Schools and training centres teach robotics with a small desktop arm that stands bolted to a bench. They want the arm to drive between work places, so that pupils can program transport as well as handling. The product is a mecanum-wheeled educational rover base: it carries the arm, moves in any direction, and turns on the spot. Pupils drive it by cordless gamepad, by program from a computer, by a line on the floor, or from keys and a screen on board. Those on-board controls must lift out without tools.

It runs indoors on level, dry floors. Teachers service it with hand tools. One switch must cut the drive, and no charger or arm plug may do harm in the wrong socket. It is a middle-priced product. The maker is a small equipment firm with its own machining, sheet-metal and assembly shops, and outside suppliers for casting, moulding, pressing, printing, rubber, finishing and electronics.

| Target | Value |
|---|---|
| Volume | 500 a year |
| Payload | 10 kg, centred, its centre of mass up to 100 mm above the arm face |
| Size, without arm | at most 330 x 255 x 130 mm |
| Mass, with gamepad | at most 4 kg |
| Speed | at least 0.5 m/s |
| Running time | 2 h at 25 W mean draw |
| Floor | all wheels keep contact with one wheel 10 mm out of plane; sills to 6 mm |
| Arm face, given (mm from centre) | M4 at (±45.5, ±55.5); M3 at (±17, ±65), (±27.5, ±46.5), (±36.5, ±37.5), (±45.5, ±28) |
| Arm leads, given | 5.5 x 2.5 mm barrel plug, 12 V nominal, 5 A; RJ11 serial plug |
| Edges | none that cut a pupil's hand |

**Design reasoning**

**1. What 10 kg does to a small rover**

I allow 3.2 kg for the rover without its gamepad. The wheels stand 210 mm apart lengthwise and 190 mm across. The arm's centre lies 53 mm ahead of the hull's middle, which leaves the rear of the deck for the controls.
- Front axle: 98 N x 166.5/210 + 31 N x 113.5/210 = 95 N, or about 47 N a wheel. The rear axle carries about 35 N.
- Braking: with the rover's own mass taken at mid-hull, 55 mm up, it tips forward at 9.81 x (10 x 43.5 + 3.2 x 96.5)/(10 x 215 + 3.2 x 55) = 3.1 m/s². The controller therefore ramps starts and stops at 2 m/s².
- Moving off sideways: with the centre of mass 176 mm up, that ramp shifts 13.2 kg x 2 m/s² x 176/190 = 24 N onto one front wheel, which then carries about 70 N.

**2. Keeping four mecanum wheels on the floor**

A mecanum drive steers by the sum of four wheel forces, so a lifted wheel sends it off course.
- A rigid chassis lifts a wheel as soon as the floor is out of plane.
- Four sprung wheels fail on the payload. An unladen rear wheel carries about 7 N, and a 10 mm dip under one wheel changes each spring by a quarter of that, 2.5 mm, so the springs may not exceed 2.8 N/mm. The arm adds 39 N to each front wheel, would sink it 14 mm, and would put the line sensor, 9 mm up, on the floor.
- A rocking rear axle needs no springs and keeps its height under any load. I choose this.

A folded channel carries both rear motors and swings on a 6 mm shoulder screw in two flanged bushes. It rocks 3.6° each way, to rubber buffers above the gearboxes: 190 x sin 3.6° = 11.9 mm across the track. The hanger is dowelled to the hull to keep the axle square. Its legs stand 60 mm apart over their outer faces, the length of the screw's shoulder, so the nut cannot pinch them.

**3. Motors that cannot pass each other**

Accelerating 13.2 kg at 2 m/s² takes 26 N. With 5 % rolling resistance assumed, that makes 33 N, or 0.31 N m a wheel at 37.5 mm radius. A 37 mm gearmotor gives 0.44 N m rated and turns at 988°/s free on 11.1 V: 17.2 rad/s x 0.0375 m = 0.65 m/s.

Two motors with their encoder caps fill 119 of the 138 mm between the walls. The 19 mm left is less than the 21 mm shaft, so they cannot be pushed straight out through their holes. Walls and axle ends are slotted, and each motor slides in sideways.

**4. Taking the wheel's load off the gearbox**

A wheel on the bare shaft stands 26 mm from the motor's face: 47 N x 26 mm = 1.2 N m on the gearbox's small bushes. I put a 12 x 18 x 4 mm ball bearing on the hub, 8 mm inboard of the wheel's middle, which leaves 0.38 N m at rest and 0.56 N m at the 70 N peak. The rollers' side force at rated torque adds 11.7 N x 37.5 mm = 0.44 N m with or without the bearing, so the gearbox's life is to be tested. The wheel's dished plates make room for the bearing. Its housing is centred on the motor's boss and shares two of the motor's screws.

**5. Eight rollers in a pressed wheel**

Each wheel has eight rollers at 45°, on a radius of 29.2 mm. A machined wheel body would need sixteen angled lug faces. Two pressed 1.2 mm steel plates, back to back, carry the same lugs. The two plates of a wheel are alike, so each hand needs one set of tools for 2,000 plates a year.

The tyre is a barrel, 16.6 mm at its middle and 11.8 mm at its ends, which closely follows the 75 mm rolling circle. It is moulded on a grooved aluminium core with a bronze bush in each end. The bushes stand 0.8 mm proud as thrust faces, so there are no loose washers. The pin's shoulder backs one lug while its hollow end is rolled over, so closing it does not squeeze the roller.

**6. A body for 500 a year**

Moulds for a shell 290 mm long would be spread over few rovers. Folded 5052 aluminium needs none: 2 mm for hull, axle and hanger, 1.5 mm for most of the lighter sheets. Of the housings, only the control box, with its bosses, lip and key openings, gets small moulds.

The arm stands on a 5 mm aluminium ring, 147 mm across. The cover beneath is 137 mm wide, so the ring reaches over its side skirts and loads them through the deck's bent edges, with little bending of the deck. The deck is closed under the arm's holes: arm screws may enter the ring by 5 mm at most.

A crash or the thrown switch bypasses the controller's ramp. On a full pack the rover may then stop dead from 0.65 x 12.6/11.1 = 0.74 m/s, with at most 13.2 x 0.74²/2 = 3.6 J to pitch it. Its laden centre of mass lies 176 mm up and 56 mm behind the front axle, so a lift of 8.7 mm, or 1.1 J, would take it over the front wheels with the arm. Two skids on the nose therefore meet the floor 75 mm ahead of that axle. Over them the centre of mass must rise √(131² + 163²) - 176 = 33 mm, which takes 4.3 J. They hang 13 mm above the floor. That clears a 6 mm sill, and also the floor with one front wheel in a 10 mm dip, where they sink by 5 x (1 + 75/210) + 10 x 71/190 = 10.5 mm. Each skid stands before the edge of a side wall, which backs it when the rover runs into something.

**7. Battery above, board below**

The front motors and rear axle leave the middle of the hull for one large item. The main board goes there, hung parts downward on 40 mm posts, so removing the belly plate exposes all its plugs and fuses. The battery lies on the hull's top under the ring. Against a place 60 mm lower this lifts the laden centre of mass by 0.29 x 60/13.2 = 1.3 mm.

The pack holds 11.1 V x 5.2 Ah = 58 Wh. Peak current is 4 x 1.8 A for motors, 5 A for the arm and 0.2 A for electronics: 12.4 A. The main fuse is 12.5 A, the battery and switch plugs 15 A, the switch 16 A. The switch lies sunk behind a window. The charge socket takes a 7.4 x 5.0 mm plug, so it and the arm's plug do not fit each other's sockets.

**8. Leads that move**

The rear motor leads hang in loops between axle and hull, held by saddles. Every socket of the main board has its own type or pole count, except the four motor sockets, which share one. The control box rests in a tray and lifts 90 mm before its clipped leads are taut; it clears the deck at 20 mm.

**Making**
- Hull, cover, axle, brackets: laser, round the edges, brake, anodise; pivot and dowel holes reamed.
- Ring: laser-cut, then milled, tapped and painted.
- Skids: milled and anodised.
- Wheel plates: pressed, tumbled, painted. Pins, 16,000 a year: cold-headed. Tyres: moulded on their cores.
- Hubs, caps, cores, bearing housings: turned.
- Box: moulded ABS with a silicone keypad.
- Bought: motors, bearings, bushes, battery, gamepad and receiver, line sensor, display, connectors, fasteners.

**Assembly and service**
1. Press nuts and posts into the sheets; fit grommets, saddles, buffers, switch, charge panel and skids.
2. Slide in the front motors and fit their bearing housings.
3. Build the rear axle with its hanger, set it in from below, and screw it down from above.
4. Hang the board; fit battery, clamp, receiver and clips; plug in through the open belly, close it, and fit the line sensor.
5. Set the rollers between their plates and roll the pins over; fit hubs, wheels and caps with thread locker.
6. Connect the battery, fit the cover with ring and tray, then plug in the box and set it in place.

For service, the arm's leads are unplugged, and the control box is lifted out and unplugged; four screws then free the cover. Six free the belly plate.

**Check against the brief**
- Volume: met by these processes. Price: not costed; to be worked out before release.
- Payload: rated drive force 4 x 0.44/0.0375 = 47 N against 33 N needed; met by calculation. Tipping: met while the ramp is active. A crash or the thrown switch bypasses it; the skids then keep the rover from pitching over, by calculation, as that takes 4.3 J against at most 3.6 J. Their hold on the nose in such a stop is to be tested. The same stop sideways can tip the rover, as that takes only 129 N x (√(95² + 176²) - 176) mm = 3.1 J. The controller must hold the sideways speed to 0.5 m/s, or 1.7 J, and the stop is then to be tested. Braking at the full ramp leaves 35 - 13.2 x 2 x 176/210 = 13 N on the rear axle, so the grip of its wheels is to be tested. The gearboxes' life, and how hard the rover stops when the switch is thrown, are to be tested.
- Size: met; about 325 x 228 x 118 mm over skids, wheels and keys.
- Mass: met at an estimated 3.4 kg with gamepad.
- Speed: 0.65 m/s free; to be tested under 10 kg.
- Running time: 58/25 = 2.3 h, met by calculation for a new pack. Two hours take 50 Wh, so the pack still to be chosen must also cover ageing and the converter's loss.
- Floor: 11.9 mm out of plane, met. The line sensor clears the floor by 9 mm, so it passes a 6 mm sill. Climbing one at full payload needs 47 N x 20.3 mm = 0.95 N m a front wheel, against 0.9 peak, so it depends on the rear wheels' push: 0.05/0.0315 = 1.6 N each, of 11.7 N rated. The rollers' grip on the sill is to be tested.
- Arm face: met. Arm leads: missed. Both plugs are provided, but the supply is plain battery voltage, 12.6 V full and falling; to be tested with each arm. At 11.1 V nominal it misses the 12 V, so the outlet needs a 12 V converter that steps up and down. With the pack down to 9 V and 90 % efficiency assumed, this draws 12 x 5/(9 x 0.9) = 7.4 A and lifts the peak to 14.8 A. The 15 A of pack and plugs leaves no room for a wrong guess, so pack, plugs, switch and main fuse must be chosen anew for a higher current, and the arm's 5 A fuse must follow the converter.
- Lift-out controls: met; the box only rests in its tray and unplugs by hand. Drive switch: met; it cuts the supply of all four motors. Plug safety: met; neither barrel plug enters the other's socket.
- Ways to drive: receiver, USB socket, line sensor and keys with screen are provided; the controller's software is still to be written and tested with each.
- Hand tools: met; hex keys free cover, belly plate and wheels. The rollers are riveted in, so a worn one takes a new wheel.
- Edges: the small sheets are tumbled; the large hull and cover are not, so a machine rounds their cut edges before folding. The wheel plates are tumbled before painting. The edges of all three are to be tested by hand. The arm ring's lower edge overhangs the cover by 5 mm and is drawn sharp; it needs a chamfer.

Weak spots, still open: the receiver sits under a metal cover and relies on its vents, so radio range is to be tested; if the signal fails for 0.2 s, the controller ramps the rover to a stop, and whether the receiver reports every loss is to be tested. There is no brake and no separate emergency button; the buyer has yet to be asked whether the main switch is enough. The reset key needs a pin through its slot.

Open points, not yet in the model that follows; they hold up the release:
- Arm supply: converter, with its place and a way out for its 60/0.9 - 60 = 6.7 W of heat, fuses, pack, plugs and switch.
- Controller: software, with the sideways speed limit.
- Arm ring: lower chamfer.
- Price: costing.

design.py (build123d, millimetres) builds the pieces and their assembly, and ends with product, the parts list, where each made piece names the folder of its shop programs. Its other words: bodies: what moves as one, the first standing still; joins: how the copies of a body hold; joints: a tree, each at 0 in the pose drawn; holds_by: the pair that keeps a setting, or hand, or load; loose: taken away before the rest moves; lifted: off the floor for this move; stops: copies that meet at the end of a range; rolls: how it runs on the floor; cables: drawn only; order: each copy with the way it comes from, and how far; show: about six seconds of the product at work; along: threaded on before the wire is fixed; beside: lies by the product; carries: the load of its use; yearly: how many are made in a year; spec: the ratings, loads, sizes and flows of such a product; drives: what moves each axis; tools: tool points with their payload. Part 1 of 3:

FILE: design.py
"""Mecanum rover that carries a desktop robot arm. x is forward, y to the left, z up."""
import collections
import functools
import math

from build123d import *


# Hull
HULL_L, HULL_W, HULL_T = 290, 142, 2
HULL_BOTTOM, HULL_TOP = 16.5, 78.5
NOSE_RUN, NOSE_ANGLE = 17.5, 40
END_BOTTOM = 21  # lower edge of the front and rear walls
SEAM, RELIEF = 0.4, 1.5  # open corner seams, and the reliefs beside the bends
SIDE_MID = -3.5  # middle of the side vents and the USB opening
GILL_X, GILL_Z, GILL_L, GILL_W, GILL_LEAN = (35.5, 51.5), 43, 23.5, 5, 24
USB_W, USB_H, USB_Z = 13, 12, 28.5  # opening for a USB-B socket
BELLY_SCREW_X, BELLY_SCREW_Z = (-62.5, 36, 134.5), 27
WINDOW_W, WINDOW_H, WINDOW_Z, WINDOW_PLAY = 37, 19, 42, 0.4
PANEL_SCREWS = [(-24.5, WINDOW_Z), (24.5, WINDOW_Z)]  # y, z
PANEL_FLUSH_SCREWS = [(-43.5, 56), (43.5, 56)]
ARCH_R, ARCH_Z = 22, 37.5
SWITCH_Z, SWITCH_WINDOW, SWITCH_PLATE, SWITCH_POST_H = 57, (33, 27), (51, 30), 8  # the main switch lies sunk behind a window in the left wall
SWITCH_POSTS = [(SIDE_MID + i * 21, SWITCH_Z) for i in (-1, 1)]  # x, z
GROMMETS, GROMMET_HOLE = [(-24, 42), (-24, -42)], 25
CLEAR_M3, CLEAR_M4, SINK_M3 = 3.4, 4.5, 5.8
CLINCH_HOLE = {3: 4.2, 4: 5.4, 5: 6.4}
HALF_L, HALF_W = HULL_L / 2, HULL_W / 2
KNEE_Z = HULL_TOP - NOSE_RUN * math.tan(math.radians(NOSE_ANGLE))

# Nose skids: they keep the laden rover from pitching over its front wheels in a dead stop
SKID_Y, SKID_W, SKID_REACH, SKID_LEG = 63, 16, 29, 6  # flush with the hull's sides, so that the side walls' edges back them
SKID_BOTTOM, SKID_TOE, SKID_ROOT, SKID_TOP = 13, 19, 27, 54  # heights
SKID_ROUND, SKID_EDGE, SKID_SINK_H, SKID_SCREW_Z = 2, 0.8, 2, (33, 48)
SKID_SCREWS = [(j * SKID_Y, z) for j in (-1, 1) for z in SKID_SCREW_Z]  # y, z

# Cover
THIN = 1.5  # cover, belly plate and small brackets
COVER_X, COVER_L, COVER_W, POST_H, SKIRT_H = -9, 269, 137, 30, 31
DECK = HULL_TOP + POST_H + THIN
POST_DX, POST_Y, SPARE_D = 124, 58.5, 4
POSTS = [(COVER_X + i * POST_DX, j * POST_Y) for i in (-1, 1) for j in (-1, 1)]
VENT_PITCH, VENT_W, VENT_Z = 9.2, 3.6, 93
SIDE_VENTS = (12.5, 16, 21.5, 16, 12.5, 10.5, 9, 9, 9, 9, 12.5, 16, 12.5, 10.5, 9, 9, 9, 9, 9, 9, 9)  # heights, rear to front
END_VENTS = (16, 12.5, 9, 6.5, 4.5, 6.5, 9, 12.5, 16)
SLOT_X, SLOT_L, SLOT_W = -32, 51, 16
COIL_AT, COIL_R, COIL_PITCH = (-25, 4, 95), 13, 4  # slack of the arm's supply lead, where a finger hooks it through the slot
BOX_X = -95
WELL_L, WELL_W, WELL_R = 83, 69, 5  # deck opening for the control box
NOTCH_Y, NOTCH_ROOT, NOTCH_TIP = 46, 32, 18  # finger notches
PORT_Y, PORT_L = 40, 68  # room for the plugs of the box
WELL_HOLES, WELL_HOLE_D = [(BOX_X + i * 36.5, j * 41) for i in (-1, 1) for j in (-1, 1)], 3
TRAY_POSTS, TRAY_POST_H = [(x, j * 55) for x in (-120, -46.5) for j in (-1, 1)], 20
TRAY_REAR, TRAY_RIM, TRAY_HOLE = -134, 5.5, 30
TAB_W, TAB_H, TAB_PLAY = 20, 9, 0.3  # tabs that guide the foot of the box
TRAY_TOP = DECK - TRAY_POST_H

# Arm ring
RING_X, RING_D, RING_BORE, RING_T, RING_EDGE = 53, 147, 83, 5, 0.6
EAR_L, EAR_W, EAR_R, EAR_BLEND = 110, 134, 8, 10
RING_M4 = [(i * 45.5, j * 55.5) for i in (-1, 1) for j in (-1, 1)]
RING_M3 = [(i * x, j * y) for x, y in ((17, 65), (27.5, 46.5), (36.5, 37.5), (45.5, 28)) for i in (-1, 1) for j in (-1, 1)]
RING_SCREWS, RING_SINK, RING_SINK_H = [(i * 63.5, j * 17.5) for i in (-1, 1) for j in (-1, 1)], 7, 1.8
DECK_HOLE, DISC_D, DISC_T = 30, 48, 0.5

# Belly plate, front panel, battery
BELLY_REAR, BELLY_PLAY, BELLY_LIP, BELLY_EAR, BELLY_GAP = -70, 0.2, 8.5, 6.5, 24
PANEL_W, PANEL_BOTTOM, PANEL_TOP = 98, 29, 61.5
JACK_Y, JACK_HOLE, JACK_FLATS = -9, 12.2, 11.2  # DC socket 7.4 x 5.0, M12: its plug and the arm's 5.5 x 2.5 do not fit each other's socket
PILOTS = {"charging": (12, WINDOW_Z + 3.5), "fault": (12, WINDOW_Z - 3.5), "adapter": (3.5, WINDOW_Z)}  # y, z of the charger's lamps
PILOT_BEZEL, PILOT_BEZEL_H, PILOT_LENS = 4.6, 0.7, 3
PILOT_HOLE, PILOT_L, PILOT_BARB = 4, 9, 0.4  # snap-in LED indicator
BATTERY_X, BATTERY_L, BATTERY_W, BATTERY_H = 54, 112, 70, 20
PAD_L, PAD_W, PAD_T, PAD_SQUEEZED = 100, 56, 6, 4
CLAMP_W, CLAMP_PLAY, CLAMP_FOOT, TONGUE_W, TONGUE_H, CLAMP_HOLE = 44, 0.5, 52, 24, 11, 32
CLAMP_SCREWS = [(BATTERY_X + i * 7, j * 46) for i in (-1, 1) for j in (-1, 1)]
RECEIVER_AT, PACK_PLUG_AT = (93, -50), (83, 48)
CLIPS = {"arm": ((-17, -14), 0), "serial": ((-80, 31.5), 90), "control box": ((-80, 51), 270)}  # place and turn of the leads' strain reliefs
CLIP_BORE, CLIP_T, CLIP_W, CLIP_REACH = 3.2, 1, 8, 7
SADDLES = {"rear right motor": ((-68, -30), 90), "rear left motor": ((-68, 30), 90), "receiver": ((22, -44), 0), "charge front": ((100, 0), 0), "charge rear": ((70, 0), 0)}
SADDLE_BASE, SADDLE_W, SADDLE_H, SADDLE_L, SADDLE_T = 13, 10, 11, 4, 1.2  # they hold the leads up under the hull's top
SENSOR_X, SENSOR_L, SENSOR_W, SENSOR_H = 48, 138, 12, 7.5
SENSOR_SCREW_Y, SENSOR_PLUG_Y, SENSOR_WINDOW = 40, 54, (9, 16)

# Axles
FRONT_X, WHEELBASE, TRACK, WHEEL_R = 96.5, 210, 190, 37.5
REAR_X = FRONT_X - WHEELBASE
MOTOR_D, MOTOR_GEARS, MOTOR_CAN, MOTOR_CAN_L, MOTOR_L = 37, 24, 33, 23, 58  # JGB37-520
MOTOR_OFF, MOTOR_BOSS, MOTOR_BOSS_H, MOTOR_PCD = 7, 12, 6, 31
SHAFT_D, SHAFT_FLAT, SHAFT_L, FLAT_L = 6, 5.5, 21, 12
ENCODER_CAP_T, ENCODER_CAP_GRIP, ENCODER_PLAY = 0.8, 4, 0.7
MOTOR_HOLES = [(MOTOR_PCD / 2 * math.cos(math.radians(a)), MOTOR_PCD / 2 * math.sin(math.radians(a)) - MOTOR_OFF) for a in range(30, 360, 60)]
MOTOR_SCREWS = MOTOR_HOLES[::2]
HOUSING_SCREWS, FAR_SCREW = MOTOR_SCREWS[:2], MOTOR_SCREWS[2]
FRONT_CLOCK, REAR_CLOCK = 90, -30  # way from shaft to gearbox middle, above forward
FRONT_SLOT, REAR_SLOT = (270, MOTOR_BOSS + 0.3, 19), (105, SHAFT_D + 1, 11.5)  # way in for a motor: angle, width, and length to its flared mouth
ROCKER_X = REAR_X + MOTOR_OFF * math.cos(math.radians(REAR_CLOCK))
ROCKER_Z = WHEEL_R + MOTOR_OFF * math.sin(math.radians(REAR_CLOCK))
ROCKER_END_R, ROCKER_SWING = 19.5, 3.6
ROCKER_BOTTOM, ROCKER_W, ROCKER_WEB_Y, ROCKER_WEB_Z, PIVOT_EYE = 11.5, 51.6, 65, 26, 10
PIVOT_D, PIVOT_L, PIVOT_BUSH, LEAD_IN = 6, 60, 10, 0.3  # shoulder screw 6 x 60 in flanged bushes
PIVOT_END_L, PIVOT_NECK_D, PIVOT_NECK_L, PIVOT_RELIEF_D, PIVOT_RELIEF_L = 9.5, 3.86, 2.4, 5.64, 2  # its M5 end and its two undercuts, ISO 7379
PIVOT_WASHER_D, PIVOT_WASHER_BORE, PIVOT_WASHER_T = 15, 5.3, 2  # DIN 7349: it seats on the shoulder and bridges the neck, so the nut stands on the thread
HANGER_W, HANGER_REAR, HANGER_FRONT = 40, ROCKER_X - PIVOT_L / 2, ROCKER_X + PIVOT_L / 2  # as long as the shoulder
DOWELS, DOWEL_D, DOWEL_L, DOWEL_HOLE = [(ROCKER_X + i * 22, 0) for i in (-1, 1)], 3, 6, 3.1  # they square the rear axle to the hull
BUFFERS = [(ROCKER_X, j * 54.5) for j in (-1, 1)]  # rubber stops over the rear gearboxes
HANGER_SCREWS = [(ROCKER_X + i * 15, j * 12) for i in (-1, 1) for j in (-1, 1)]

# Mecanum wheel: z is its axle, z = 0 its middle
ROLLERS, ROLLER_ANGLE, ROLLER_PITCH_R = 8, 45, 29.2
TYRE_L, TYRE_D, TYRE_END_D, TYRE_EDGE = 35, 2 * (WHEEL_R - ROLLER_PITCH_R), 11.8, 0.5
CORE_L, CORE_D = 36, 8.5
SEAM_W, SEAM_H, SEAM_TURN = 0.3, 0.08, 50  # the mould's seam along a tyre, and how far it is turned from the tread as it stands
CORE_BORE, BUSH_PROUD = 4, 0.8  # the ends of the bushes are the thrust faces
CORE_KEYS, CORE_KEY_W, CORE_KEY_DEPTH = (-12, -4, 4, 12), 1.5, 0.75  # grooves that lock the tyre on its core
END_PLAY = 0.3  # at each end of a roller
LUG_AT = CORE_L / 2 + BUSH_PROUD + END_PLAY
PIN_D, PIN_HEAD, PIN_HEAD_H, PIN_DIMPLE = 2.95, 4.5, 1.2, 0.4
TENON_D, TENON_BORE, CURL_D, CURL_H = 2.2, 1.5, 3.6, 0.5  # the pin's hollow end, rolled over the lug that its shoulder backs
LUG_HOLES = (3.1, 2.3)  # for shank and tenon in turn: the pins go in from each side in turn, so both plates of a wheel are alike
PLATE_T, PLATE_BLANK = 1.2, 100
DISH_R, DISH_H, DISH_DRAFT, DISH_BEND = 15.2, 9.8, 15, 2.4
ARM_ROOT, ARM_RISE, ARM_TIP, ARM_BEND, ARM_BACK, LUG_R = 21, 55, (24.9, 8.8), 1.5, 65, 3.2
SPIGOT_D, SPIGOT_TOP, WHEEL_PCD, WHEEL_HOLE, WHEEL_HOLE_TURN = 10, 4, 21, 2.9, 180 / ROLLERS
SPIGOT_PLAY, HUB_EDGE, CAP_EDGE, CORE_EDGE, PIN_ROUND = 0.04, 0.4, 0.3, 0.3, 0.8
HUB_D, HUB_END, FLANGE_D, FLANGE_T, SET_SCREW_Z, SET_SCREW_L = 11.8, -18, 26, 4, -14.5, 4
BEARING_BORE, BEARING_D, BEARING_W, BEARING_Z = 12, 18, 4, -10  # 6701, under the inner plate's dish
HUB_SEAT, HUB_SHOULDER, HOUSING_BORE = BEARING_BORE + 0.01, 13.6, 16.5  # k5; each shoulder touches one ring
HOUSING_D, HOUSING_T, HOUSING_WAIST, HOUSING_EAR, HOUSING_PILOT = 20.5, 3, 22, 7, 3.5
HOUSING_L = TRACK / 2 + BEARING_Z + BEARING_W - HALF_W
ACCESS_D, ACCESS_TURN, ACCESS_Z = 7, 97, TRACK / 2 + SET_SCREW_Z - HALF_W  # way through the housing to the hub's set screw
CAP_D, CAP_H, CAP_WELL, CAP_FLOOR, CAP_GROOVES, CAP_GROOVE, CAP_WASHER_T = 30, 6, 16.5, 3.2, (20, 27), 0.8, 1
CAP_STEM, CAP_RELIEF, CAP_PILOT, CAP_LEAD_IN = 15.5, 1.8, 8.5, 0.9
HUB_NOSE_D, SPIGOT_STEP = CAP_PILOT - 0.1, 1  # the hub's nose pilots the cap under the screw's head
WHEELS = {  # x, side, hand of the rollers' helix, turn as it stands
    "front right": (FRONT_X, -1, -1, 158.5),
    "front left": (FRONT_X, 1, 1, -20),
    "rear right": (REAR_X, -1, 1, 51.5),
    "rear left": (REAR_X, 1, -1, 105),
}

# Control box: z = 0 is its underside
BOX_L, BOX_W, BOX_R, BOX_H, BOX_SPLIT, BOX_WALL, DRAFT = 81, 67, 4, 26.5, 20, 2.2, 1
ROOF_W, ROOF_R, ROOF_DROP = 47, 330, 2.5  # the flat top at its waist, the radius of its creases, and the fall of the slopes
LID_GROOVE_L, LID_GROOVE_W, LID_GROOVE_Y = 52, 1.2, 29.5
SCREEN_X, SCREEN_L = 16, 16
SCREEN_W = 30.5
LAMP_AT, LAMP_HOLE = (32, -27), 2.2
KEY_X, KEY_FIELD, KEY_CORNER, KEY_GAP, KEY_RING, KEY_D, KEY_PROUD, KEY_PLAY = -16.5, 29, 3.5, 2.2, 15.5, 11, 1.3, 0.3
PIP_D, PIP_H = 1.6, 0.3  # on the four direction keys
LID_SLOTS, LID_SLOT_H = {"card": (10, 18), "card lamp": (-8.5, 2), "reset": (-15, 4), "bus end": (-23, 6)}, 2  # y, length
BOX_BOSSES = [(i * 25, j * 25.5) for i in (-1, 1) for j in (-1, 1)]
LIP_T, LIP_H, LIP_PLAY, BOX_SEAT, BOX_FILLET = 1, 1.2, 0.1, 14.5, 0.6
KEY_PITCH, MAT_W, MAT_T, TACT_H = 11.3, 35, 1, 1.5
KEY_SWITCHES = [(KEY_X + i * KEY_PITCH, j * KEY_PITCH) for i, j in ((0, 0), (1, 0), (-1, 0), (0, 1), (0, -1))]
BOX_PORTS, BOX_PORT_Y, BOX_PORT_W, BOX_PORT_Z = {"rover": (4, 5.5), "arm": (3, -6.5)}, 27.2, 28, 12.9  # poles and x of each PH socket; the plugs' grips stand out of the wall
GLASS_L, GLASS_W, GLASS_T, GLASS_PLAY, MODULE_L, MODULE_W, MODULE_T = 23, 34.5, 1.5, 0.2, 33.5, 35.4, 1.2  # 1.3 inch display module
PIXELS_L, PIXELS_MARGIN, PIXELS_TO_PINS = 14.7, 2.1, 5.6  # its pixels, and how far they lie from the glass's edge and from the header
HEADER_PINS, HEADER_PITCH, HEADER_BAR, HEADER_PIN, HEADER_TAIL, HEADER_STUB = 4, 2.54, 2.54, 0.64, 3, 1.2  # pin header 1x4, clipped above the module
GLASS_POCKET, LID_BOSS_HOLE = 1.2, 4.6  # depths in the lid; the pocket's floor clears the glass by 0.25
PIXELS_X = SCREEN_X - PIXELS_L / 2  # the pixels are centred in the window, and the header lies toward the keys
GLASS_X, SCREEN_PINS_X = PIXELS_X - PIXELS_MARGIN + GLASS_L / 2, PIXELS_X - PIXELS_TO_PINS
MODULE_Z = BOX_SPLIT + HEADER_BAR
SCREEN_POSTS, SCREEN_POST_D, SCREEN_POST_HOLE = [(18, j * 15.5) for j in (-1, 1)], 3, 3.7  # the display's seat
CARD_PROUD = 0.7  # a latched microSD card stands so far out of the wall, and a fingertip presses it flush to free it
LEDGE_END, LEDGE_PLAY, LEDGE_R = BOX_L / 2 - 0.1, 0.3, 1  # the board's ledge carries the card holder into the wall

# Boards
BOARD_T = 1.6
BOX_BOARD_L, BOX_BOARD_W, BOX_BOARD_R, BOX_BOARD_Z = 75, 61, 2, BOX_SPLIT - BOARD_T  # its top lies level with the deck, so a card in its holder passes over it
MAIN_L, MAIN_W, MAIN_T, MAIN_R, MAIN_Y, MAIN_POST_H = 100, 110, 2, 3, -9, 40  # it hangs under the hull's top, parts downward: its x points to the rear
MAIN_HOLES = [(i * 45, j * 50) for i in (-1, 1) for j in (-1, 1)]
USB_AT = (0, -45.7)
FUSES, FUSE_PINS, FUSE_HOLE = {"main": (-1, 42), "arm": (20, -37)}, (-11.55, -4.8, 4.8, 11.55), 1.7  # clips for 5 x 20 fuses
SOCKETS = {  # series, poles, place on the main board, turn; all open sideways at an edge, and only the motors share a plug
    "front right motor": ("PH", 6, (-43, -17), 270),
    "front left motor": ("PH", 6, (-43, 22), 270),
    "rear right motor": ("PH", 6, (43, -14), 90),
    "rear left motor": ("PH", 6, (43, 22), 90),
    "receiver": ("PH", 7, (-43, -35), 270),
    "line sensor": ("PH", 5, (-43, 38), 270),
    "control box": ("PH", 4, (43, 38), 90),
    "charge": ("XH", 8, (-40.8, 2.5), 270),
    "arm": ("VH", 2, (36, -35), 90),
    "switch": ("XT30", 2, (-24.5, 39), 180),
    "battery": ("MR30", 3, (23.5, 39), 180),
}
# A series: pitch (negative where pin 1 lies on the right) and holes; the housing's rim beyond the outer pins, and its height;
# and how far before the pins its back, the floor of its pocket, its mouth and the end of the plug lie
Series = collections.namedtuple("Series", "pitch hole rim high back floor mouth end")
SERIES = {
    "PH": Series(2, 0.75, 1.95, 4.8, -1.35, 1.8, 6.25, 8.3),
    "XH": Series(2.5, 1, 2.45, 6.1, -2.3, 3.7, 9.2, 11.5),
    "VH": Series(3.96, 1.7, 1.95, 6.8, 4, 7.2, 13.4, 20.5),
    "XT30": Series(5, 1.9, 2.45, 5.2, 4.1, 7.6, 13.1, 20.6),
    "MR30": Series(-3.5, 1.9, 2.25, 5.2, 4.2, 7.7, 13.2, 20.7),
}
SOCKET_WALL, PLUG_GRIP, PIN_TAIL = 0.6, 0.05, 3.4
LUGGED, LUG_OUT, LUG_BEFORE, LUG_PIN = ("XT30", "MR30"), 3, 10, 1  # the series that have two solder lugs beside their housing
VH_POST, VH_POST_L, VH_POST_Z = 1.14, 15.5, 4.8

# Gamepad: lies on the floor, its grips toward -y
GAMEPAD_AT, GAMEPAD_TURN = (-7.5, -116), 2.5
THUMB_X, THUMB_R, THUMB_TOP = 40, 21, 47.5
POD_X, POD_Y, POD_R, POD_BOTTOM = 20, -21.5, 14, 24
GRIP_ROOT, GRIP_ROOT_R, GRIP_TIP, GRIP_TIP_R = (42.5, -6, 27), 19, (55.5, -39, 14), 14
BRIDGE_FRONT, BRIDGE_BACK, BRIDGE_BOTTOM, BRIDGE_TOP, GAMEPAD_SEAM = -25, 16, 27, 45.5, 31
SHOULDER_W, SHOULDER_Y, SHOULDER_R, GAMEPAD_GROOVE = 22, 31, 30, 0.5

# Leads: places and ways between their ends, grommets, saddles and clips
LOOPS = {
    "front right motor": [((66, -23, 71), (-6, -8, 1)), ((61, -41, 59), (2, -4, -10)), ((62, -35, 36), (-4, 8, -5))],
    "front left motor": [((64, 20, 73), (-7, 6, 1)), ((55, 35, 63), (1, 5, -9)), ((64, 26, 38), (-1, -9, -5))],
    "rear right rocker": [((-99, -40, 73), (7, -9, 0)), ((-76, -46, 71), (9, 5, -1))],
    "rear left rocker": [((-99, 40, 73), (7, 9, 0)), ((-76, 46, 71), (9, -5, -1))],
    "rear right motor": [((-71, -11, 60), (-3, 4, -9)), ((-70, -17, 37), (6, -6, -6))],
    "rear left motor": [((-71, 13, 60), (-2, -5, -9)), ((-69, 11, 40), (5, 2, -8))],
    "switch": [((0, 17, 56), (2, -11, -1)), ((19, 4, 56), (10, 2, 1)), ((32, 41, 62), (-2, 10, 1)), ((23, 66, 44), (-2, -2, -9))],
    "charge front": [((113, -7, 57), (-1, 2, 10))],
    "charge rear": [((57, -6, 58), (0, -4, -10)), ((61, -13, 42), (0, -2, -10))],
    "lamps front": [((118, 7, 56), (-3, -2, 10))],
    "lamps rear": [((60, -1, 57), (0, -1, -10)), ((62, -3, 43), (0, -1, -10))],
    "line sensor": [((51, 58, 54), (4, 0, 9)), ((78, 42, 66), (5, -6, -5)), ((63, 29, 34), (-7, 0, -2))],
    "battery": [((-29, 50, 65), (-4, 6, -5)), ((-34, 63, 53), (0, 5, -9)), ((-30, 63, 37), (3, -5, -7))],
    "receiver saddle": [((-5, -45, 62), (10, 1, -1))],
    "receiver": [((73, -44, 55), (1, 0, -10))],
    "control box": [((-30, 23, 63), (-6, -8, -3)), ((-60, 16, 64), (-10, 3, -2)), ((-74, 26, 43), (3, 3, -9))],
    "arm": [((-84, -44, 50), (0, -1, 11)), ((-43, -46, 68), (10, 1, 0))],
    "pack": [((119, 29, 90), (3, 11, -3)), ((117, 42, 84), (-6, 7, -5))],
    "battery deck": [((61, 50, 89), (-8, 1, 3)), ((26, 51, 99), (-10, -1, 2)), ((-8, 45, 95), (-8, -2, -6))],
    "receiver deck": [((40, -54, 96), (-9, 1, 4)), ((-12, -47, 99), (-7, 0, -8))],
    "control box loop": [((-89, 48, 105), (2, 10, -3)), ((-80, 61, 97), (8, 5, -4))],
    "control box deck": [((-62, 44, 82), (10, 0, 1)), ((-43, 45, 86), (11, -1, 0))],
    "arm deck": [((-16, -32, 84), (7, 8, -1))],
    "arm coil": [((-10, 8, 88), (-3, 8, 6))],
    "arm end": [((-11, 29, 99), (-4, 8, -4)), ((-27, 35, 87), (-8, -4, -5))],
    "serial loop": [((-97, 53, 106), (5, 9, 0)), ((-80, 62, 106), (10, 1, 0))],
    "serial": [((-54, 35, 81), (10, -2, 0)), ((-36, 28, 88), (5, -6, 7)), ((-49, -3, 105), (-4, -9, 1)), ((-43, -38, 96), (7, -2, -5)), ((-27, -26, 83), (2, 8, -2))],
}
LOOP_TURNS, LOOP_TOP = {"control box": (-66, 64.5, 94), "serial": (-64, 62.5, 106)}, 103  # where the box's leads turn over the tray, and how high they come back
IN_GROMMET = {"battery": (-20, 43), "control box": (-28, 40), "receiver": (-20, -47), "arm": (-26, -42)}
PACK_LEAD_Y, RECEIVER_LEAD = 17, (-15, -6, 6.5)
AWG16, AWG22, LEAD_D, PAIR_D = 2.4, 1.6, 3, 1.8  # over the insulation: wires of the battery and the switch; of the charge socket and the thermistor; signal leads; a lamp's twisted pair

# Catalogue units
SINTERED_BUSH_BORE = 3  # shaft diameter
SINTERED_BUSH_OD = 6  # outside diameter
SINTERED_BUSH_L = 4  # length
SINTERED_BUSH_CH = 0.2  # chamfers
SINTERED_BUSH_FLANGED_BORE = 6  # shaft diameter
SINTERED_BUSH_FLANGED_OD = 10  # outside diameter
SINTERED_BUSH_FLANGED_L = 6  # length in all, flange included
SINTERED_BUSH_FLANGED_FLANGE = 14  # flange diameter
SINTERED_BUSH_FLANGED_T = 2  # flange thickness
SINTERED_BUSH_FLANGED_CH = 0.3  # chamfers
HEXAGON_STANDOFF_MALE_M = 4  # both threads, major diameter
HEXAGON_STANDOFF_MALE_PITCH = 0.7  # thread pitch
HEXAGON_STANDOFF_MALE_L = 30  # length of the hexagon, the height that it gives
HEXAGON_STANDOFF_MALE_STUD = 8  # stud length
HEXAGON_STANDOFF_MALE_AF = 7  # width across flats
HEXAGON_STANDOFF_MALE_DEPTH = 8  # female thread depth
BOARD_POST_M = 3  # thread, major diameter
BOARD_POST_AF = 5.5  # width across flats
BOARD_POST_DEPTH = 8  # thread depth from each end
RUBBER_FOOT_D = 25  # diameter at the seat
RUBBER_FOOT_D2 = 21  # diameter at the free end
RUBBER_FOOT_H = 20  # height
RUBBER_FOOT_HOLE = 5.3  # hole for the screw
RUBBER_FOOT_SINK = 11  # recess for the screw's head
RUBBER_FOOT_SEAT = 5.6  # from the seat to the face under the screw's head
RUBBER_FOOT_WASHER = 12.6  # washer's outside diameter
ROCKER_SWITCH_L = 31  # rim length, in front of the panel
ROCKER_SWITCH_W = 25  # rim width
ROCKER_SWITCH_RIM = 2.2  # rim thickness
ROCKER_SWITCH_CUT_L = 28.5  # cut-out length
ROCKER_SWITCH_CUT_W = 22  # cut-out width
ROCKER_SWITCH_PANEL_MIN = 0.8  # thinnest panel
ROCKER_SWITCH_PANEL_MAX = 3  # thickest panel
ROCKER_SWITCH_DEPTH = 17  # body depth behind the panel's front, without the tabs
ROCKER_SWITCH_TILT = 8  # tilt of the rocker to either side
ROCKER_SWITCH_TAB_W = 6.3  # width of the push-on tabs
ROCKER_SWITCH_TAB_L = 9  # length of the tabs
ROCKER_SWITCH_TABS = [[0, 0], [10, 0]]  # tabs' places, x and y
DC_PANEL_SOCKET_PIN = 4.9  # centre post, plus
DC_PANEL_SOCKET_PIN_BORE = 0.8  # takes the needle in the plug
DC_PANEL_SOCKET_MOUTH = 7.7  # opening for the plug
DC_PANEL_SOCKET_FLANGE = 13.8  # flange diameter
DC_PANEL_SOCKET_FLANGE_H = 2  # flange height
DC_PANEL_SOCKET_NECK = 12  # major diameter of the neck's thread
DC_PANEL_SOCKET_FLATS = 11  # across the neck's two flats
DC_PANEL_SOCKET_LEN = 14  # neck length behind the panel's front
DC_PANEL_SOCKET_DEEP = 12  # depth that the plug enters
DC_PANEL_SOCKET_PANEL = 2  # panel thickness as drawn
DC_PANEL_SOCKET_NUT = 14  # nut, across flats
DC_PANEL_SOCKET_NUT_H = 4.3  # nut height
DC_PANEL_SOCKET_TAGS = [[0, 0], [0, -4], [0, 4]]  # solder tags, as [x, y]: centre post, sleeve, needle (left open)
DC_PANEL_SOCKET_TAG = [2.2, 0.4, 4.5]  # tag: width, thickness, length

UP, DOWN = (Align.CENTER, Align.CENTER, Align.MIN), (Align.CENTER, Align.CENTER, Align.MAX)
X, Y, Z = Vector(1, 0, 0), Vector(0, 1, 0), Vector(0, 0, 1)


def polar(r, angle, z=0):
    return Vector(r * math.cos(math.radians(angle)), r * math.sin(math.radians(angle)), z)


def facing(at, way, x=None):
    """A place whose z points along way."""
    return Plane(at, x_dir=x, z_dir=way).location


def folded(face, t, r=None):
    """Section of folded sheet: one face runs through the points, the metal lies to its left, bends have the inside radius r."""
    r, points = r or t, [Vector(p) for p in face]
    ways = [(b - a).normalized() for a, b in zip(points, points[1:])]
    lefts = [Z.cross(w) for w in ways]
    back = [p + (a + b) * (t / (1 + a.dot(b))) for p, a, b in zip(points, lefts[:1] + lefts, lefts + lefts[-1:])]
    with BuildSketch() as section:
        Polygon(*points, *back[::-1], align=None)
        for a, b, corners in zip(ways, ways[1:], zip(points[1:], back[1:])):
            for corner, radius in zip(corners, (r + t, r) if a.cross(b).Z > 0 else (r, r + t)):
                fillet(section.vertices().sort_by_distance(corner)[0], radius)
    return section.sketch


def motor_holes(x, clock, slot):
    """Boss and screw holes of one motor, and the slot by which it comes in, in x and z."""
    angle, wide, long = slot
    with BuildSketch() as holes:
        with Locations(Location((x, WHEEL_R), clock + 90)):
            Circle(MOTOR_BOSS / 2 + 0.15)
            with Locations(*MOTOR_SCREWS):
                Circle(CLEAR_M3 / 2)
        with Locations(Location((x, WHEEL_R), angle)):
            flank = [(0, -wide / 2), (long, -wide / 2), (long + 6, -wide / 2 - 3)]
            Polygon(*flank, *[(u, -v) for u, v in flank[::-1]], align=None)
    return holes.sketch


def vents(heights, middle):
    with BuildSketch() as row:
        for k, high in enumerate(heights):
            with Locations((middle + (k - (len(heights) - 1) / 2) * VENT_PITCH, VENT_Z)):
                SlotOverall(high, VENT_W, rotation=90)
    return row.sketch


# ---------------------------------------------------------------- folded body

MAIN_POSTS = [(SIDE_MID - x, MAIN_Y + y) for x, y in MAIN_HOLES]
HULL_SINKS = ([((x, j * HALF_W, BELLY_SCREW_Z), Y * j) for j in (-1, 1) for x in BELLY_SCREW_X] + [((HALF_L, y, z), X) for y, z in PANEL_FLUSH_SCREWS]
              + [((x, HALF_W, z), Y) for x, z in SWITCH_POSTS] + [((x, y, HULL_TOP), Z) for x, y in MAIN_POSTS])
HULL_NUTS_M3 = CLAMP_SCREWS + [at for at, _ in CLIPS.values()]


def make_lower_hull():
    bend, brow = 2 * HULL_T, HALF_L - NOSE_RUN
    rear_end, front_end, neck_z = -HALF_L + bend + RELIEF, brow - 3, HULL_TOP - bend - RELIEF
    slope = Vector(NOSE_RUN, KNEE_Z - HULL_TOP).normalized()
    with BuildPart() as hull:
        with BuildSketch(Plane.YZ.offset(rear_end)):  # top with its side bends
            add(folded([(HALF_W, neck_z), (HALF_W, HULL_TOP), (-HALF_W, HULL_TOP), (-HALF_W, neck_z)], HULL_T))
        extrude(amount=front_end - rear_end)
        neck = Vector(brow, HULL_TOP) + slope * 3
        with BuildSketch(Plane.XZ):  # top with its end bends
            add(folded([neck, (brow, HULL_TOP), (-HALF_L, HULL_TOP), (-HALF_L, neck_z)], HULL_T))
        extrude(amount=HALF_W - bend - RELIEF, both=True)
        with BuildSketch(Plane.XZ):  # nose and rear wall
            add(folded([(HALF_L, END_BOTTOM), (HALF_L, KNEE_Z), neck], HULL_T))
            with Locations((-HALF_L, END_BOTTOM)):
                Rectangle(HULL_T, neck_z - END_BOTTOM, align=Align.MIN)
        extrude(amount=HALF_W - HULL_T - SEAM, both=True)
        with BuildSketch(Plane.XZ.offset(HALF_W), Plane.XZ.offset(HULL_T - HALF_W)):  # side walls
            cheek, knee = HALF_L - 0.5, KNEE_Z - 0.5
            temple = cheek - (neck_z - knee) / math.tan(math.radians(NOSE_ANGLE))
            with BuildLine():
                FilletPolyline((-HALF_L, HULL_BOTTOM), (cheek, HULL_BOTTOM), (cheek, knee), (temple, neck_z), (-HALF_L, neck_z), radius=1.5, close=True)
            make_face()
            for way in (-1, 1):
                with Locations(*[(SIDE_MID + way * x, GILL_Z) for x in GILL_X]):
                    SlotOverall(GILL_L, GILL_W, rotation=90 + way * GILL_LEAN, mode=Mode.SUBTRACT)
            with Locations((ROCKER_X, ARCH_Z)):  # arch for the end of the rocker
                Circle(ARCH_R, mode=Mode.SUBTRACT)
                Rectangle(2 * ARCH_R, ARCH_Z, align=(Align.CENTER, Align.MAX), mode=Mode.SUBTRACT)
            add(motor_holes(FRONT_X, FRONT_CLOCK, FRONT_SLOT), mode=Mode.SUBTRACT)
        extrude(amount=-HULL_T)
        with BuildSketch(Plane.XZ.offset(HALF_W)):
            with Locations((SIDE_MID, USB_Z)):
                RectangleRounded(USB_W, USB_H, 0.5)
        extrude(amount=-HULL_T, mode=Mode.SUBTRACT)
        with BuildSketch(Plane.YZ.offset(HALF_L)):
            with Locations((0, WINDOW_Z)):
                RectangleRounded(WINDOW_W, WINDOW_H, 1)
            with Locations(*PANEL_SCREWS):
                Circle(CLEAR_M3 / 2)
            with Locations(*SKID_SCREWS):
                Circle(CLINCH_HOLE[3] / 2)
        extrude(amount=-HULL_T, mode=Mode.SUBTRACT)
        with BuildSketch(Plane.XZ.offset(-HALF_W)):  # main switch
            with Locations((SIDE_MID, SWITCH_Z)):
                RectangleRounded(*SWITCH_WINDOW, 2)
        extrude(amount=HULL_T, mode=Mode.SUBTRACT)
        with BuildSketch(Plane.XY.offset(HULL_TOP)):
            for places, d in ((HULL_NUTS_M3, CLINCH_HOLE[3]), (POSTS, CLINCH_HOLE[4]), (BUFFERS, CLINCH_HOLE[5]), (HANGER_SCREWS, CLEAR_M4), (DOWELS, DOWEL_HOLE), (GROMMETS, GROMMET_HOLE)):
                with Locations(*places):
                    Circle(d / 2)
        extrude(amount=-HULL_T, mode=Mode.SUBTRACT)
        with Locations(*[facing(at, way) for at, way in HULL_SINKS]):
            CounterSinkHole(CLEAR_M3 / 2, SINK_M3 / 2, HULL_T, 90)
    return hull.part


def make_cover():
    inset, low, neck = 2 * THIN + 0.5, DECK - SKIRT_H, DECK - 2 * THIN - RELIEF
    rear, front, half = COVER_X - COVER_L / 2, COVER_X + COVER_L / 2, COVER_W / 2
    with BuildPart() as cover:
        with BuildSketch(Plane.YZ.offset(COVER_X)):
            add(folded([(half, low), (half, DECK), (-half, DECK), (-half, low)], THIN))
        extrude(amount=COVER_L / 2 - inset, both=True)
        with BuildSketch(Plane.XZ):
            add(folded([(front, low), (front, DECK), (rear, DECK), (rear, low)], THIN))
        extrude(amount=half - inset, both=True)
        with Locations(*[(COVER_X, j * (half - THIN / 2), low) for j in (-1, 1)]):  # below the bends the skirts nearly meet
            Box(COVER_L - 2 * THIN, THIN, neck - low, align=UP)
        with Locations(*[(x, 0, low) for x in (rear + THIN / 2, front - THIN / 2)]):
            Box(THIN, COVER_W - 2 * (THIN + SEAM), neck - low, align=UP)
        fillet([e for e in cover.edges().group_by(Axis.Z)[0] if abs(e.length - THIN) < 0.01], 1)
        with BuildSketch(Plane.XZ):
            add(vents(SIDE_VENTS, COVER_X))
        extrude(amount=COVER_W, both=True, mode=Mode.SUBTRACT)
        with BuildSketch(Plane.YZ):
            add(vents(END_VENTS, 0))
        extrude(amount=COVER_L, both=True, mode=Mode.SUBTRACT)
        with BuildSketch(Plane.XY.offset(DECK)) as well:
            with Locations((BOX_X, 0)):
                RectangleRounded(WELL_L, WELL_W, WELL_R)
                Rectangle(PORT_L, PORT_Y, align=(Align.CENTER, Align.MIN))
                flank = [(NOTCH_TIP / 2, -NOTCH_Y), (NOTCH_ROOT / 2, -WELL_W / 2), (NOTCH_ROOT / 2, WELL_W / 2), (NOTCH_TIP / 2, NOTCH_Y)]
                Polygon(*flank, *[(-x, -y) for x, y in flank], align=None)
            fillet([v for v in well.vertices() if abs(v.X - BOX_X) < NOTCH_ROOT / 2 + 1], 3)
            fillet([v for v in well.vertices() if abs(abs(v.X - BOX_X) - PORT_L / 2) < 0.01], 1)
            with Locations((SLOT_X, 0)):
                SlotOverall(SLOT_L, SLOT_W, rotation=90)
            spare, ring = [(COVER_X, -POST_Y), (COVER_X, POST_Y)], [(RING_X + x, y) for x, y in RING_SCREWS]
            for places, d in ((POSTS, CLEAR_M4), (spare, SPARE_D), (WELL_HOLES, WELL_HOLE_D), (TRAY_POSTS + ring, CLINCH_HOLE[3]), ([(RING_X, 0)], DECK_HOLE)):
                with Locations(*places):
                    Circle(d / 2)
        extrude(amount=-THIN, mode=Mode.SUBTRACT)
    return cover.part


BELLY_Y = HALF_W - HULL_T - BELLY_PLAY
SENSOR_SCREWS = [(SENSOR_X, j * SENSOR_SCREW_Y) for j in (-1, 1)]


def make_belly_plate():
    lip, front = HULL_BOTTOM + BELLY_LIP, HALF_L - HULL_T - 0.5
    with BuildPart() as belly:
        with BuildSketch(Plane.YZ.offset(BELLY_REAR)):
            add(folded([(-BELLY_Y, lip), (-BELLY_Y, HULL_BOTTOM), (BELLY_Y, HULL_BOTTOM), (BELLY_Y, lip)], THIN))
        extrude(amount=front - BELLY_REAR)
        with BuildSketch(Plane.XZ.offset(BELLY_Y), Plane.XZ.offset(THIN - BELLY_Y)):  # ears for the clinch nuts
            with Locations(*[(x, BELLY_SCREW_Z) for x in BELLY_SCREW_X]):
                Circle(BELLY_EAR)
                Rectangle(2 * BELLY_EAR, BELLY_SCREW_Z - lip, align=(Align.CENTER, Align.MAX))
            with Locations((0, lip)):
                Rectangle(HULL_L, BELLY_EAR, align=(Align.CENTER, Align.MAX), mode=Mode.SUBTRACT)
        extrude(amount=-THIN)
        with Locations(*[facing((x, j * BELLY_Y, BELLY_SCREW_Z), Y * j) for x in BELLY_SCREW_X for j in (-1, 1)]):
            Hole(CLINCH_HOLE[3] / 2, THIN)
        with BuildSketch(Plane.XY.offset(HULL_BOTTOM)):
            with Locations((SIDE_MID, -BELLY_Y)):  # the lip gives way to the USB socket
                RectangleRounded(BELLY_GAP, 2 * (2 * THIN + RELIEF), 1)
            with Locations(*SENSOR_SCREWS):
                Circle(CLINCH_HOLE[3] / 2)
            with Locations((SENSOR_X, SENSOR_PLUG_Y)):
                RectangleRounded(*SENSOR_WINDOW, 1)
        extrude(amount=BELLY_LIP, mode=Mode.SUBTRACT)
    return belly.part


def make_rocker():
    bend = 2 * HULL_T
    with BuildPart() as rocker:
        with BuildSketch(Plane.YZ.offset(ROCKER_X)):  # floor and the ends that carry the motors
            add(folded([(-HALF_W, ROCKER_Z), (-HALF_W, ROCKER_BOTTOM), (HALF_W, ROCKER_BOTTOM), (HALF_W, ROCKER_Z)], HULL_T))
        extrude(amount=ROCKER_END_R, both=True)
        with BuildSketch(Plane.XZ.offset(HALF_W), Plane.XZ.offset(HULL_T - HALF_W)):
            with Locations((ROCKER_X, ROCKER_Z)):
                Circle(ROCKER_END_R)
                Rectangle(2 * ROCKER_END_R, ROCKER_END_R, align=(Align.CENTER, Align.MAX), mode=Mode.SUBTRACT)
        extrude(amount=-HULL_T)
        with BuildSketch(Plane.XZ):
            add(motor_holes(REAR_X, REAR_CLOCK, REAR_SLOT))
        extrude(amount=HALF_W, both=True, mode=Mode.SUBTRACT)
        rear, front = ROCKER_X - ROCKER_W / 2, ROCKER_X + ROCKER_W / 2
        with BuildSketch(Plane.XZ):  # webs
            add(folded([(rear, ROCKER_WEB_Z), (rear, ROCKER_BOTTOM), (front, ROCKER_BOTTOM), (front, ROCKER_WEB_Z)], HULL_T))
        extrude(amount=ROCKER_WEB_Y, both=True)
        with BuildSketch(Plane.YZ.offset(rear), Plane.YZ.offset(front - HULL_T)) as web:
            top = WHEEL_R + PIVOT_EYE
            Polygon((-ROCKER_WEB_Y, ROCKER_WEB_Z), (ROCKER_WEB_Y, ROCKER_WEB_Z), (PIVOT_EYE - bend, top), (bend - PIVOT_EYE, top), align=None)
            fillet(web.vertices().group_by(Axis.Y)[-1], PIVOT_EYE)
        extrude(amount=HULL_T)
        with Locations(facing((rear, 0, WHEEL_R), -X), facing((front, 0, WHEEL_R), X)):
            CounterSinkHole(PIVOT_BUSH / 2, PIVOT_BUSH / 2 + LEAD_IN, HULL_T, 90)  # H7 for a flanged bush
    return rocker.part


def make_rocker_hanger():
    rear, front, top = HANGER_REAR, HANGER_FRONT, HULL_TOP - HULL_T
    hip = top - 12
    with BuildPart() as hanger:
        with BuildSketch(Plane.XZ):
            add(folded([(front, hip), (front, top), (rear, top), (rear, hip)], HULL_T))
        extrude(amount=HANGER_W / 2, both=True)
        with BuildSketch(Plane.YZ.offset(rear), Plane.YZ.offset(front - HULL_T)) as leg:
            Polygon((-HANGER_W / 2, hip), (-PIVOT_EYE, WHEEL_R - PIVOT_EYE), (PIVOT_EYE, WHEEL_R - PIVOT_EYE), (HANGER_W / 2, hip), align=None)
            fillet(leg.vertices().group_by(Axis.Y)[0], 8)
        extrude(amount=HULL_T)
        with Locations(facing((rear, 0, WHEEL_R), -X)):
            CounterSinkHole(PIVOT_D / 2, PIVOT_D / 2 + LEAD_IN, HULL_T, 90)  # H7 for the shoulder
        with Locations(facing((front, 0, WHEEL_R), X)):
            Hole(PIVOT_D / 2, HULL_T)
        for places, d in ((HANGER_SCREWS, CLINCH_HOLE[4]), (DOWELS, DOWEL_D)):
            with Locations(*[(x, y, top) for x, y in places]):
                Hole(d / 2, HULL_T)
    return hanger.part


def make_box_tray():
    front, low, high = TRAY_POSTS[-1][0] + TRAY_RIM, TRAY_TOP - THIN, TRAY_TOP + TAB_H
    end, flank = BOX_L / 2 + TAB_PLAY + THIN, BOX_W / 2 + TAB_PLAY + THIN
    with BuildPart() as tray:
        with BuildSketch(Plane.XY.offset(TRAY_TOP)) as plan:
            side, hip = TRAY_POSTS[-1][1] + TRAY_RIM, TRAY_POSTS[0][0] - TRAY_RIM + 1
            Polygon((front, -side), (front, side), (hip, side), (TRAY_REAR, BOX_W / 2), (TRAY_REAR, -BOX_W / 2), (hip, -side), align=None)
            fillet(plan.vertices(), TRAY_RIM)
            for turn, reach in ((0, end), (90, flank), (180, end), (270, flank)):  # the notches that the tabs are folded from
                with Locations(Location((BOX_X, 0), turn)), Locations((reach - 2 * THIN - RELIEF, 0)):
                    Rectangle(BOX_W, TAB_W + 2 * RELIEF, align=(Align.MIN, Align.CENTER), mode=Mode.SUBTRACT)
            with Locations(*TRAY_POSTS):
                Circle(CLEAR_M3 / 2, mode=Mode.SUBTRACT)
        extrude(amount=-THIN)
        for plane, middle, reach in ((Plane.XZ, BOX_X, end), (Plane.YZ.offset(BOX_X), 0, flank)):
            with BuildSketch(plane):
                add(folded([(middle - reach, high), (middle - reach, low), (middle + reach, low), (middle + reach, high)], THIN))
            extrude(amount=TAB_W / 2, both=True)
        fillet([e for e in tray.edges().group_by(Axis.Z)[-1] if abs(e.length - THIN) < 0.01], 2)
        with Locations((BOX_X, 0, TRAY_TOP)):
            Hole(TRAY_HOLE / 2, THIN)
    return tray.part


SWITCH_BACK = HALF_W - HULL_T - SWITCH_POST_H


def make_switch_plate():
    with BuildPart() as plate:
        with BuildSketch(Plane.XZ.offset(-SWITCH_BACK)):
            with Locations((SIDE_MID, SWITCH_Z)):
                RectangleRounded(*SWITCH_PLATE, 3)
                Rectangle(ROCKER_SWITCH_CUT_L, ROCKER_SWITCH_CUT_W, mode=Mode.SUBTRACT)
            with Locations(*SWITCH_POSTS):
                Circle(CLINCH_HOLE[3] / 2, mode=Mode.SUBTRACT)
        extrude(amount=-THIN)
    return plate.part


BATTERY_Z = HULL_TOP + PAD_SQUEEZED
CLAMP_TOP = BATTERY_Z + BATTERY_H + THIN


def make_battery_clamp():
    leg, end = BATTERY_W / 2 + CLAMP_PLAY + THIN, BATTERY_L / 2 + CLAMP_PLAY + THIN
    foot, low = HULL_TOP + THIN, CLAMP_TOP - TONGUE_H
    with BuildPart() as clamp:
        with BuildSketch(Plane.YZ.offset(BATTERY_X)):
            add(folded([(CLAMP_FOOT, foot), (leg, foot), (leg, CLAMP_TOP), (-leg, CLAMP_TOP), (-leg, foot), (-CLAMP_FOOT, foot)], THIN))
        extrude(amount=CLAMP_W / 2, both=True)
        with BuildSketch(Plane.XZ):  # tongues that keep the battery from sliding
            add(folded([(BATTERY_X + end, low), (BATTERY_X + end, CLAMP_TOP), (BATTERY_X - end, CLAMP_TOP), (BATTERY_X - end, low)], THIN))
        extrude(amount=TONGUE_W / 2, both=True)
        fillet([e for e in clamp.edges() if abs(e.length - THIN) < 0.01 and (abs(abs(e.center().Y) - CLAMP_FOOT) < 0.01 or abs(e.center().Z - low) < 0.01)], 2)
        with Locations(*[(x, y, foot) for x, y in CLAMP_SCREWS]):
            Hole(CLEAR_M3 / 2, THIN)
        with Locations((BATTERY_X, 0, CLAMP_TOP)):
            Hole(CLAMP_HOLE / 2, THIN)
    return clamp.part


PANEL_X = HALF_L - HULL_T

def make_front_panel():
    with BuildPart() as panel:
        with BuildSketch(Plane.YZ.offset(PANEL_X)):
            with Locations((0, (PANEL_BOTTOM + PANEL_TOP) / 2)):
                RectangleRounded(PANEL_W, PANEL_TOP - PANEL_BOTTOM, 3)
        extrude(amount=-THIN)
        with BuildSketch(Plane.YZ.offset(PANEL_X)):
            with Locations((JACK_Y, WINDOW_Z)):
                Circle(JACK_HOLE / 2)
                Rectangle(JACK_HOLE, JACK_FLATS, mode=Mode.INTERSECT)
            with Locations(*PANEL_SCREWS, *PANEL_FLUSH_SCREWS):
                Circle(CLINCH_HOLE[3] / 2)
            with Locations(*PILOTS.values()):
                Circle(PILOT_HOLE / 2)
        extrude(amount=-THIN, mode=Mode.SUBTRACT)
    return panel.part


def make_front_plate():
    with BuildPart() as plate:
        with BuildSketch(Plane.YZ.offset(PANEL_X)):
            with Locations((0, WINDOW_Z)):
                RectangleRounded(WINDOW_W - WINDOW_PLAY, WINDOW_H - WINDOW_PLAY, 1)
            with Locations((JACK_Y, WINDOW_Z)):
                Circle((DC_PANEL_SOCKET_FLANGE + WINDOW_PLAY) / 2, mode=Mode.SUBTRACT)
            with Locations(*PILOTS.values()):
                Circle((PILOT_BEZEL + WINDOW_PLAY) / 2, mode=Mode.SUBTRACT)
        extrude(amount=HULL_T)
    return plate.part


def make_nose_skid():
    toe, leg = HALF_L + SKID_REACH, HALF_L + SKID_LEG
    with BuildPart() as skid:
        with BuildSketch(Plane.XZ) as side:
            Polygon((HALF_L, SKID_BOTTOM), (toe, SKID_BOTTOM), (toe, SKID_TOE), (leg, SKID_ROOT), (leg, SKID_TOP), (HALF_L, SKID_TOP), align=None)
            fillet(side.vertices(), SKID_ROUND)
        extrude(amount=SKID_W / 2, both=True)
        flanks = skid.faces().sort_by(Axis.Y)
        chamfer([*flanks[0].edges(), *flanks[-1].edges()], SKID_EDGE)
        with Locations(*[facing((leg, 0, z), X) for z in SKID_SCREW_Z]):
            CounterBoreHole(CLEAR_M3 / 2, RING_SINK / 2, SKID_SINK_H)
    return skid.part


def make_label_disc():
    with BuildPart() as disc:
        Cylinder(DISC_D / 2, DISC_T, align=UP)
    return disc.part


def make_battery_pad():
    with BuildPart() as pad:
        with BuildSketch():
            RectangleRounded(PAD_L, PAD_W, 4)
        extrude(amount=PAD_T)
    return pad.part


def ring_outline():
    with BuildSketch() as outline:
        Circle(RING_D / 2)
        RectangleRounded(EAR_L, EAR_W, EAR_R)
        fillet([v for v in outline.vertices() if abs(math.hypot(v.X, v.Y) - RING_D / 2) < 0.01 and abs(v.Y) > 1], EAR_BLEND)
        Circle(RING_BORE / 2, mode=Mode.SUBTRACT)
    return outline.sketch


def make_arm_ring():
    with BuildPart() as ring:
        extrude(ring_outline(), amount=RING_T, dir=Z)
        chamfer(ring.faces().sort_by(Axis.Z)[-1].edges(), RING_EDGE)
        for places, d in ((RING_M4, 4), (RING_M3, 3)):  # tapped for the two types of arm
            with Locations(*[(x, y, RING_T) for x, y in places]):
                Hole(d / 2)
        with Locations(*[(x, y, RING_T) for x, y in RING_SCREWS]):
            CounterBoreHole(CLEAR_M3 / 2, RING_SINK / 2, RING_SINK_H)
    return ring.part


# ---------------------------------------------------------------- wheels


def roller_axis(hand):
    return Vector(0, hand * math.sin(math.radians(ROLLER_ANGLE)), math.cos(math.radians(ROLLER_ANGLE)))


def dish_section(rim):
    top = DISH_H + PLATE_T
    return folded([(rim, top), (DISH_R + DISH_H * math.tan(math.radians(DISH_DRAFT)), top), (DISH_R, PLATE_T), (0, PLATE_T)], PLATE_T, DISH_BEND)


@functools.cache
def peak(hand, lift):
    """What lies under one pressed arm: its root rises from the rim, its lug stands square to the roller. lift: 0 under the sheet, PLATE_T over it."""
    step = 360 / ROLLERS
    root = polar(-math.sin(math.radians(ARM_RISE)), hand * step / 2, math.cos(math.radians(ARM_RISE)))
    back = polar(math.sin(math.radians(ARM_BACK)), -hand * step, math.cos(math.radians(ARM_BACK)))
    corner, lug = Vector(ARM_ROOT / math.cos(math.radians(step / 2)), 0, DISH_H), roller_axis(hand)
    with BuildPart() as solid:
        with Locations((0, 0, DISH_H - 0.5)):
            Box(3 * PLATE_BLANK, 3 * PLATE_BLANK, WHEEL_R, align=UP)
        for at, way in ((corner, root), (corner, back), (lug * LUG_AT, lug)):
            split(bisect_by=Plane(at + way * lift, z_dir=way), keep=Keep.BOTTOM)
        fillet(solid.edges().filter_by(Axis((0, 0, 0), root.cross(lug))), ARM_BEND + lift)
        if lift:
            split(bisect_by=Plane.XY.offset(DISH_H + 0.3), keep=Keep.TOP)
    return solid.part


def plate_outline(hand):
    step = 360 / ROLLERS
    notch = ARM_ROOT / math.cos(math.radians(step / 2)) + 0.5
    with BuildSketch() as arm:
        with Locations((ROLLER_PITCH_R, (roller_axis(hand) * (LUG_AT + PLATE_T / 2)).Y)):
            Ellipse(LUG_R, LUG_R * math.cos(math.radians(ROLLER_ANGLE)))
        with Locations((ARM_TIP[0] - 1, hand * ARM_TIP[1]), polar(notch - 1, hand * step)):
            Circle(1)
        make_hull()
        Polygon(*[(0, 0), (notch, 0), (ARM_TIP[0], hand * ARM_TIP[1]), polar(notch, hand * step)][::hand], align=None)
    with BuildSketch() as star:
        with PolarLocations(0, ROLLERS):
            add(arm.sketch)
    return star.sketch


def wheel_plate(hand):
    with BuildPart() as plate:
        with BuildSketch(Plane.XZ):
            add(dish_section(PLATE_BLANK / 2))
        revolve(axis=Axis.Z)
        with PolarLocations(0, ROLLERS):
            add(peak(hand, PLATE_T))
            add(peak(hand, 0), mode=Mode.SUBTRACT)
        extrude(plate_outline(hand), amount=WHEEL_R, both=True, mode=Mode.INTERSECT)
        for k in range(ROLLERS):
            with Locations(Rot(0, 0, k * 360 / ROLLERS) * facing(X * ROLLER_PITCH_R + roller_axis(hand) * LUG_AT, roller_axis(hand))):
                Cylinder(LUG_HOLES[k % 2] / 2, 4 * PLATE_T, mode=Mode.SUBTRACT)
        Hole(SPIGOT_D / 2 + 0.05, 2 * PLATE_T)
        with PolarLocations(WHEEL_PCD / 2, 4, WHEEL_HOLE_TURN):
            Hole(WHEEL_HOLE / 2, 2 * PLATE_T)
    return plate.part


def make_left_wheel_plate():
    return wheel_plate(-1)


def make_right_wheel_plate():
    return wheel_plate(1)


def barrel(proud=0):
    """Half the section of a tyre."""
    end, crown = TYRE_END_D / 2 + proud, TYRE_D / 2 + proud
    with BuildSketch() as half:
        with BuildLine():
            ThreePointArc((end, -TYRE_L / 2), (crown, 0), (end, TYRE_L / 2))
            Polyline((end, TYRE_L / 2), (CORE_D / 2, TYRE_L / 2), (CORE_D / 2, -TYRE_L / 2), (end, -TYRE_L / 2))
        make_face()
    return half.sketch


def core_keys():
    with BuildPart() as keys:
        with BuildSketch(Plane.XZ):
            with Locations(*[(CORE_D / 2, z) for z in CORE_KEYS]):
                Rectangle(2 * CORE_KEY_DEPTH, CORE_KEY_W)
        revolve(axis=Axis.Z)
    return keys.part


def make_roller_tyre():
    with BuildPart() as tyre:
        with BuildSketch(Plane.XZ) as half:
            add(barrel())
            fillet(half.vertices().group_by(Axis.X)[-1], TYRE_EDGE)
        revolve(axis=Axis.Z)
        with BuildSketch(Plane.XZ):  # seams
            add(barrel(SEAM_H))
            mirror(about=Plane.YZ)
            Rectangle(2 * TYRE_D, TYRE_L - 4 * TYRE_EDGE, mode=Mode.INTERSECT)
            Rectangle(CORE_D + 1, TYRE_L, mode=Mode.SUBTRACT)
        extrude(amount=SEAM_W / 2, both=True)
        add(core_keys())
    return tyre.part


def make_roller_core():
    with BuildPart() as core:
        Cylinder(CORE_D / 2, CORE_L)
        Hole(CORE_BORE / 2)
        with Locations(facing(Z * CORE_L / 2, Z), facing(-Z * CORE_L / 2, -Z)):
            Hole(SINTERED_BUSH_OD / 2, SINTERED_BUSH_L - BUSH_PROUD)  # H7
        chamfer([e for e in core.edges().filter_by(GeomType.CIRCLE) if abs(e.arc_center.Z) > CORE_L / 2 - 0.01], CORE_EDGE)
        add(core_keys(), mode=Mode.SUBTRACT)
    return core.part


PIN_GRIP = 2 * (LUG_AT + PLATE_T)


def make_roller_pin():
    neck, shoulder, tail = PIN_GRIP / 2, -LUG_AT, -PIN_GRIP / 2
    with BuildPart() as pin:
        with BuildSketch(Plane.XZ) as half:
            Polygon((0, tail), (TENON_BORE / 2, tail), (TENON_BORE / 2, tail - CURL_H), (CURL_D / 2, tail - CURL_H), (CURL_D / 2, tail), (TENON_D / 2, tail),
                    (TENON_D / 2, shoulder), (PIN_D / 2, shoulder), (PIN_D / 2, neck), (PIN_HEAD / 2, neck), (PIN_HEAD / 2, neck + PIN_HEAD_H),
                    (2 * PIN_DIMPLE, neck + PIN_HEAD_H), (0, neck + PIN_HEAD_H - PIN_DIMPLE), align=None)
            fillet(half.vertices().group_by(Axis.Y)[0], 0.8 * CURL_H)
            fillet(half.vertices().group_by(Axis.Y)[-1].sort_by(Axis.X)[-1], PIN_ROUND)
        revolve(axis=Axis.Z)
    return pin.part


SHAFT_END = HALF_W - HULL_T + SHAFT_L - TRACK / 2
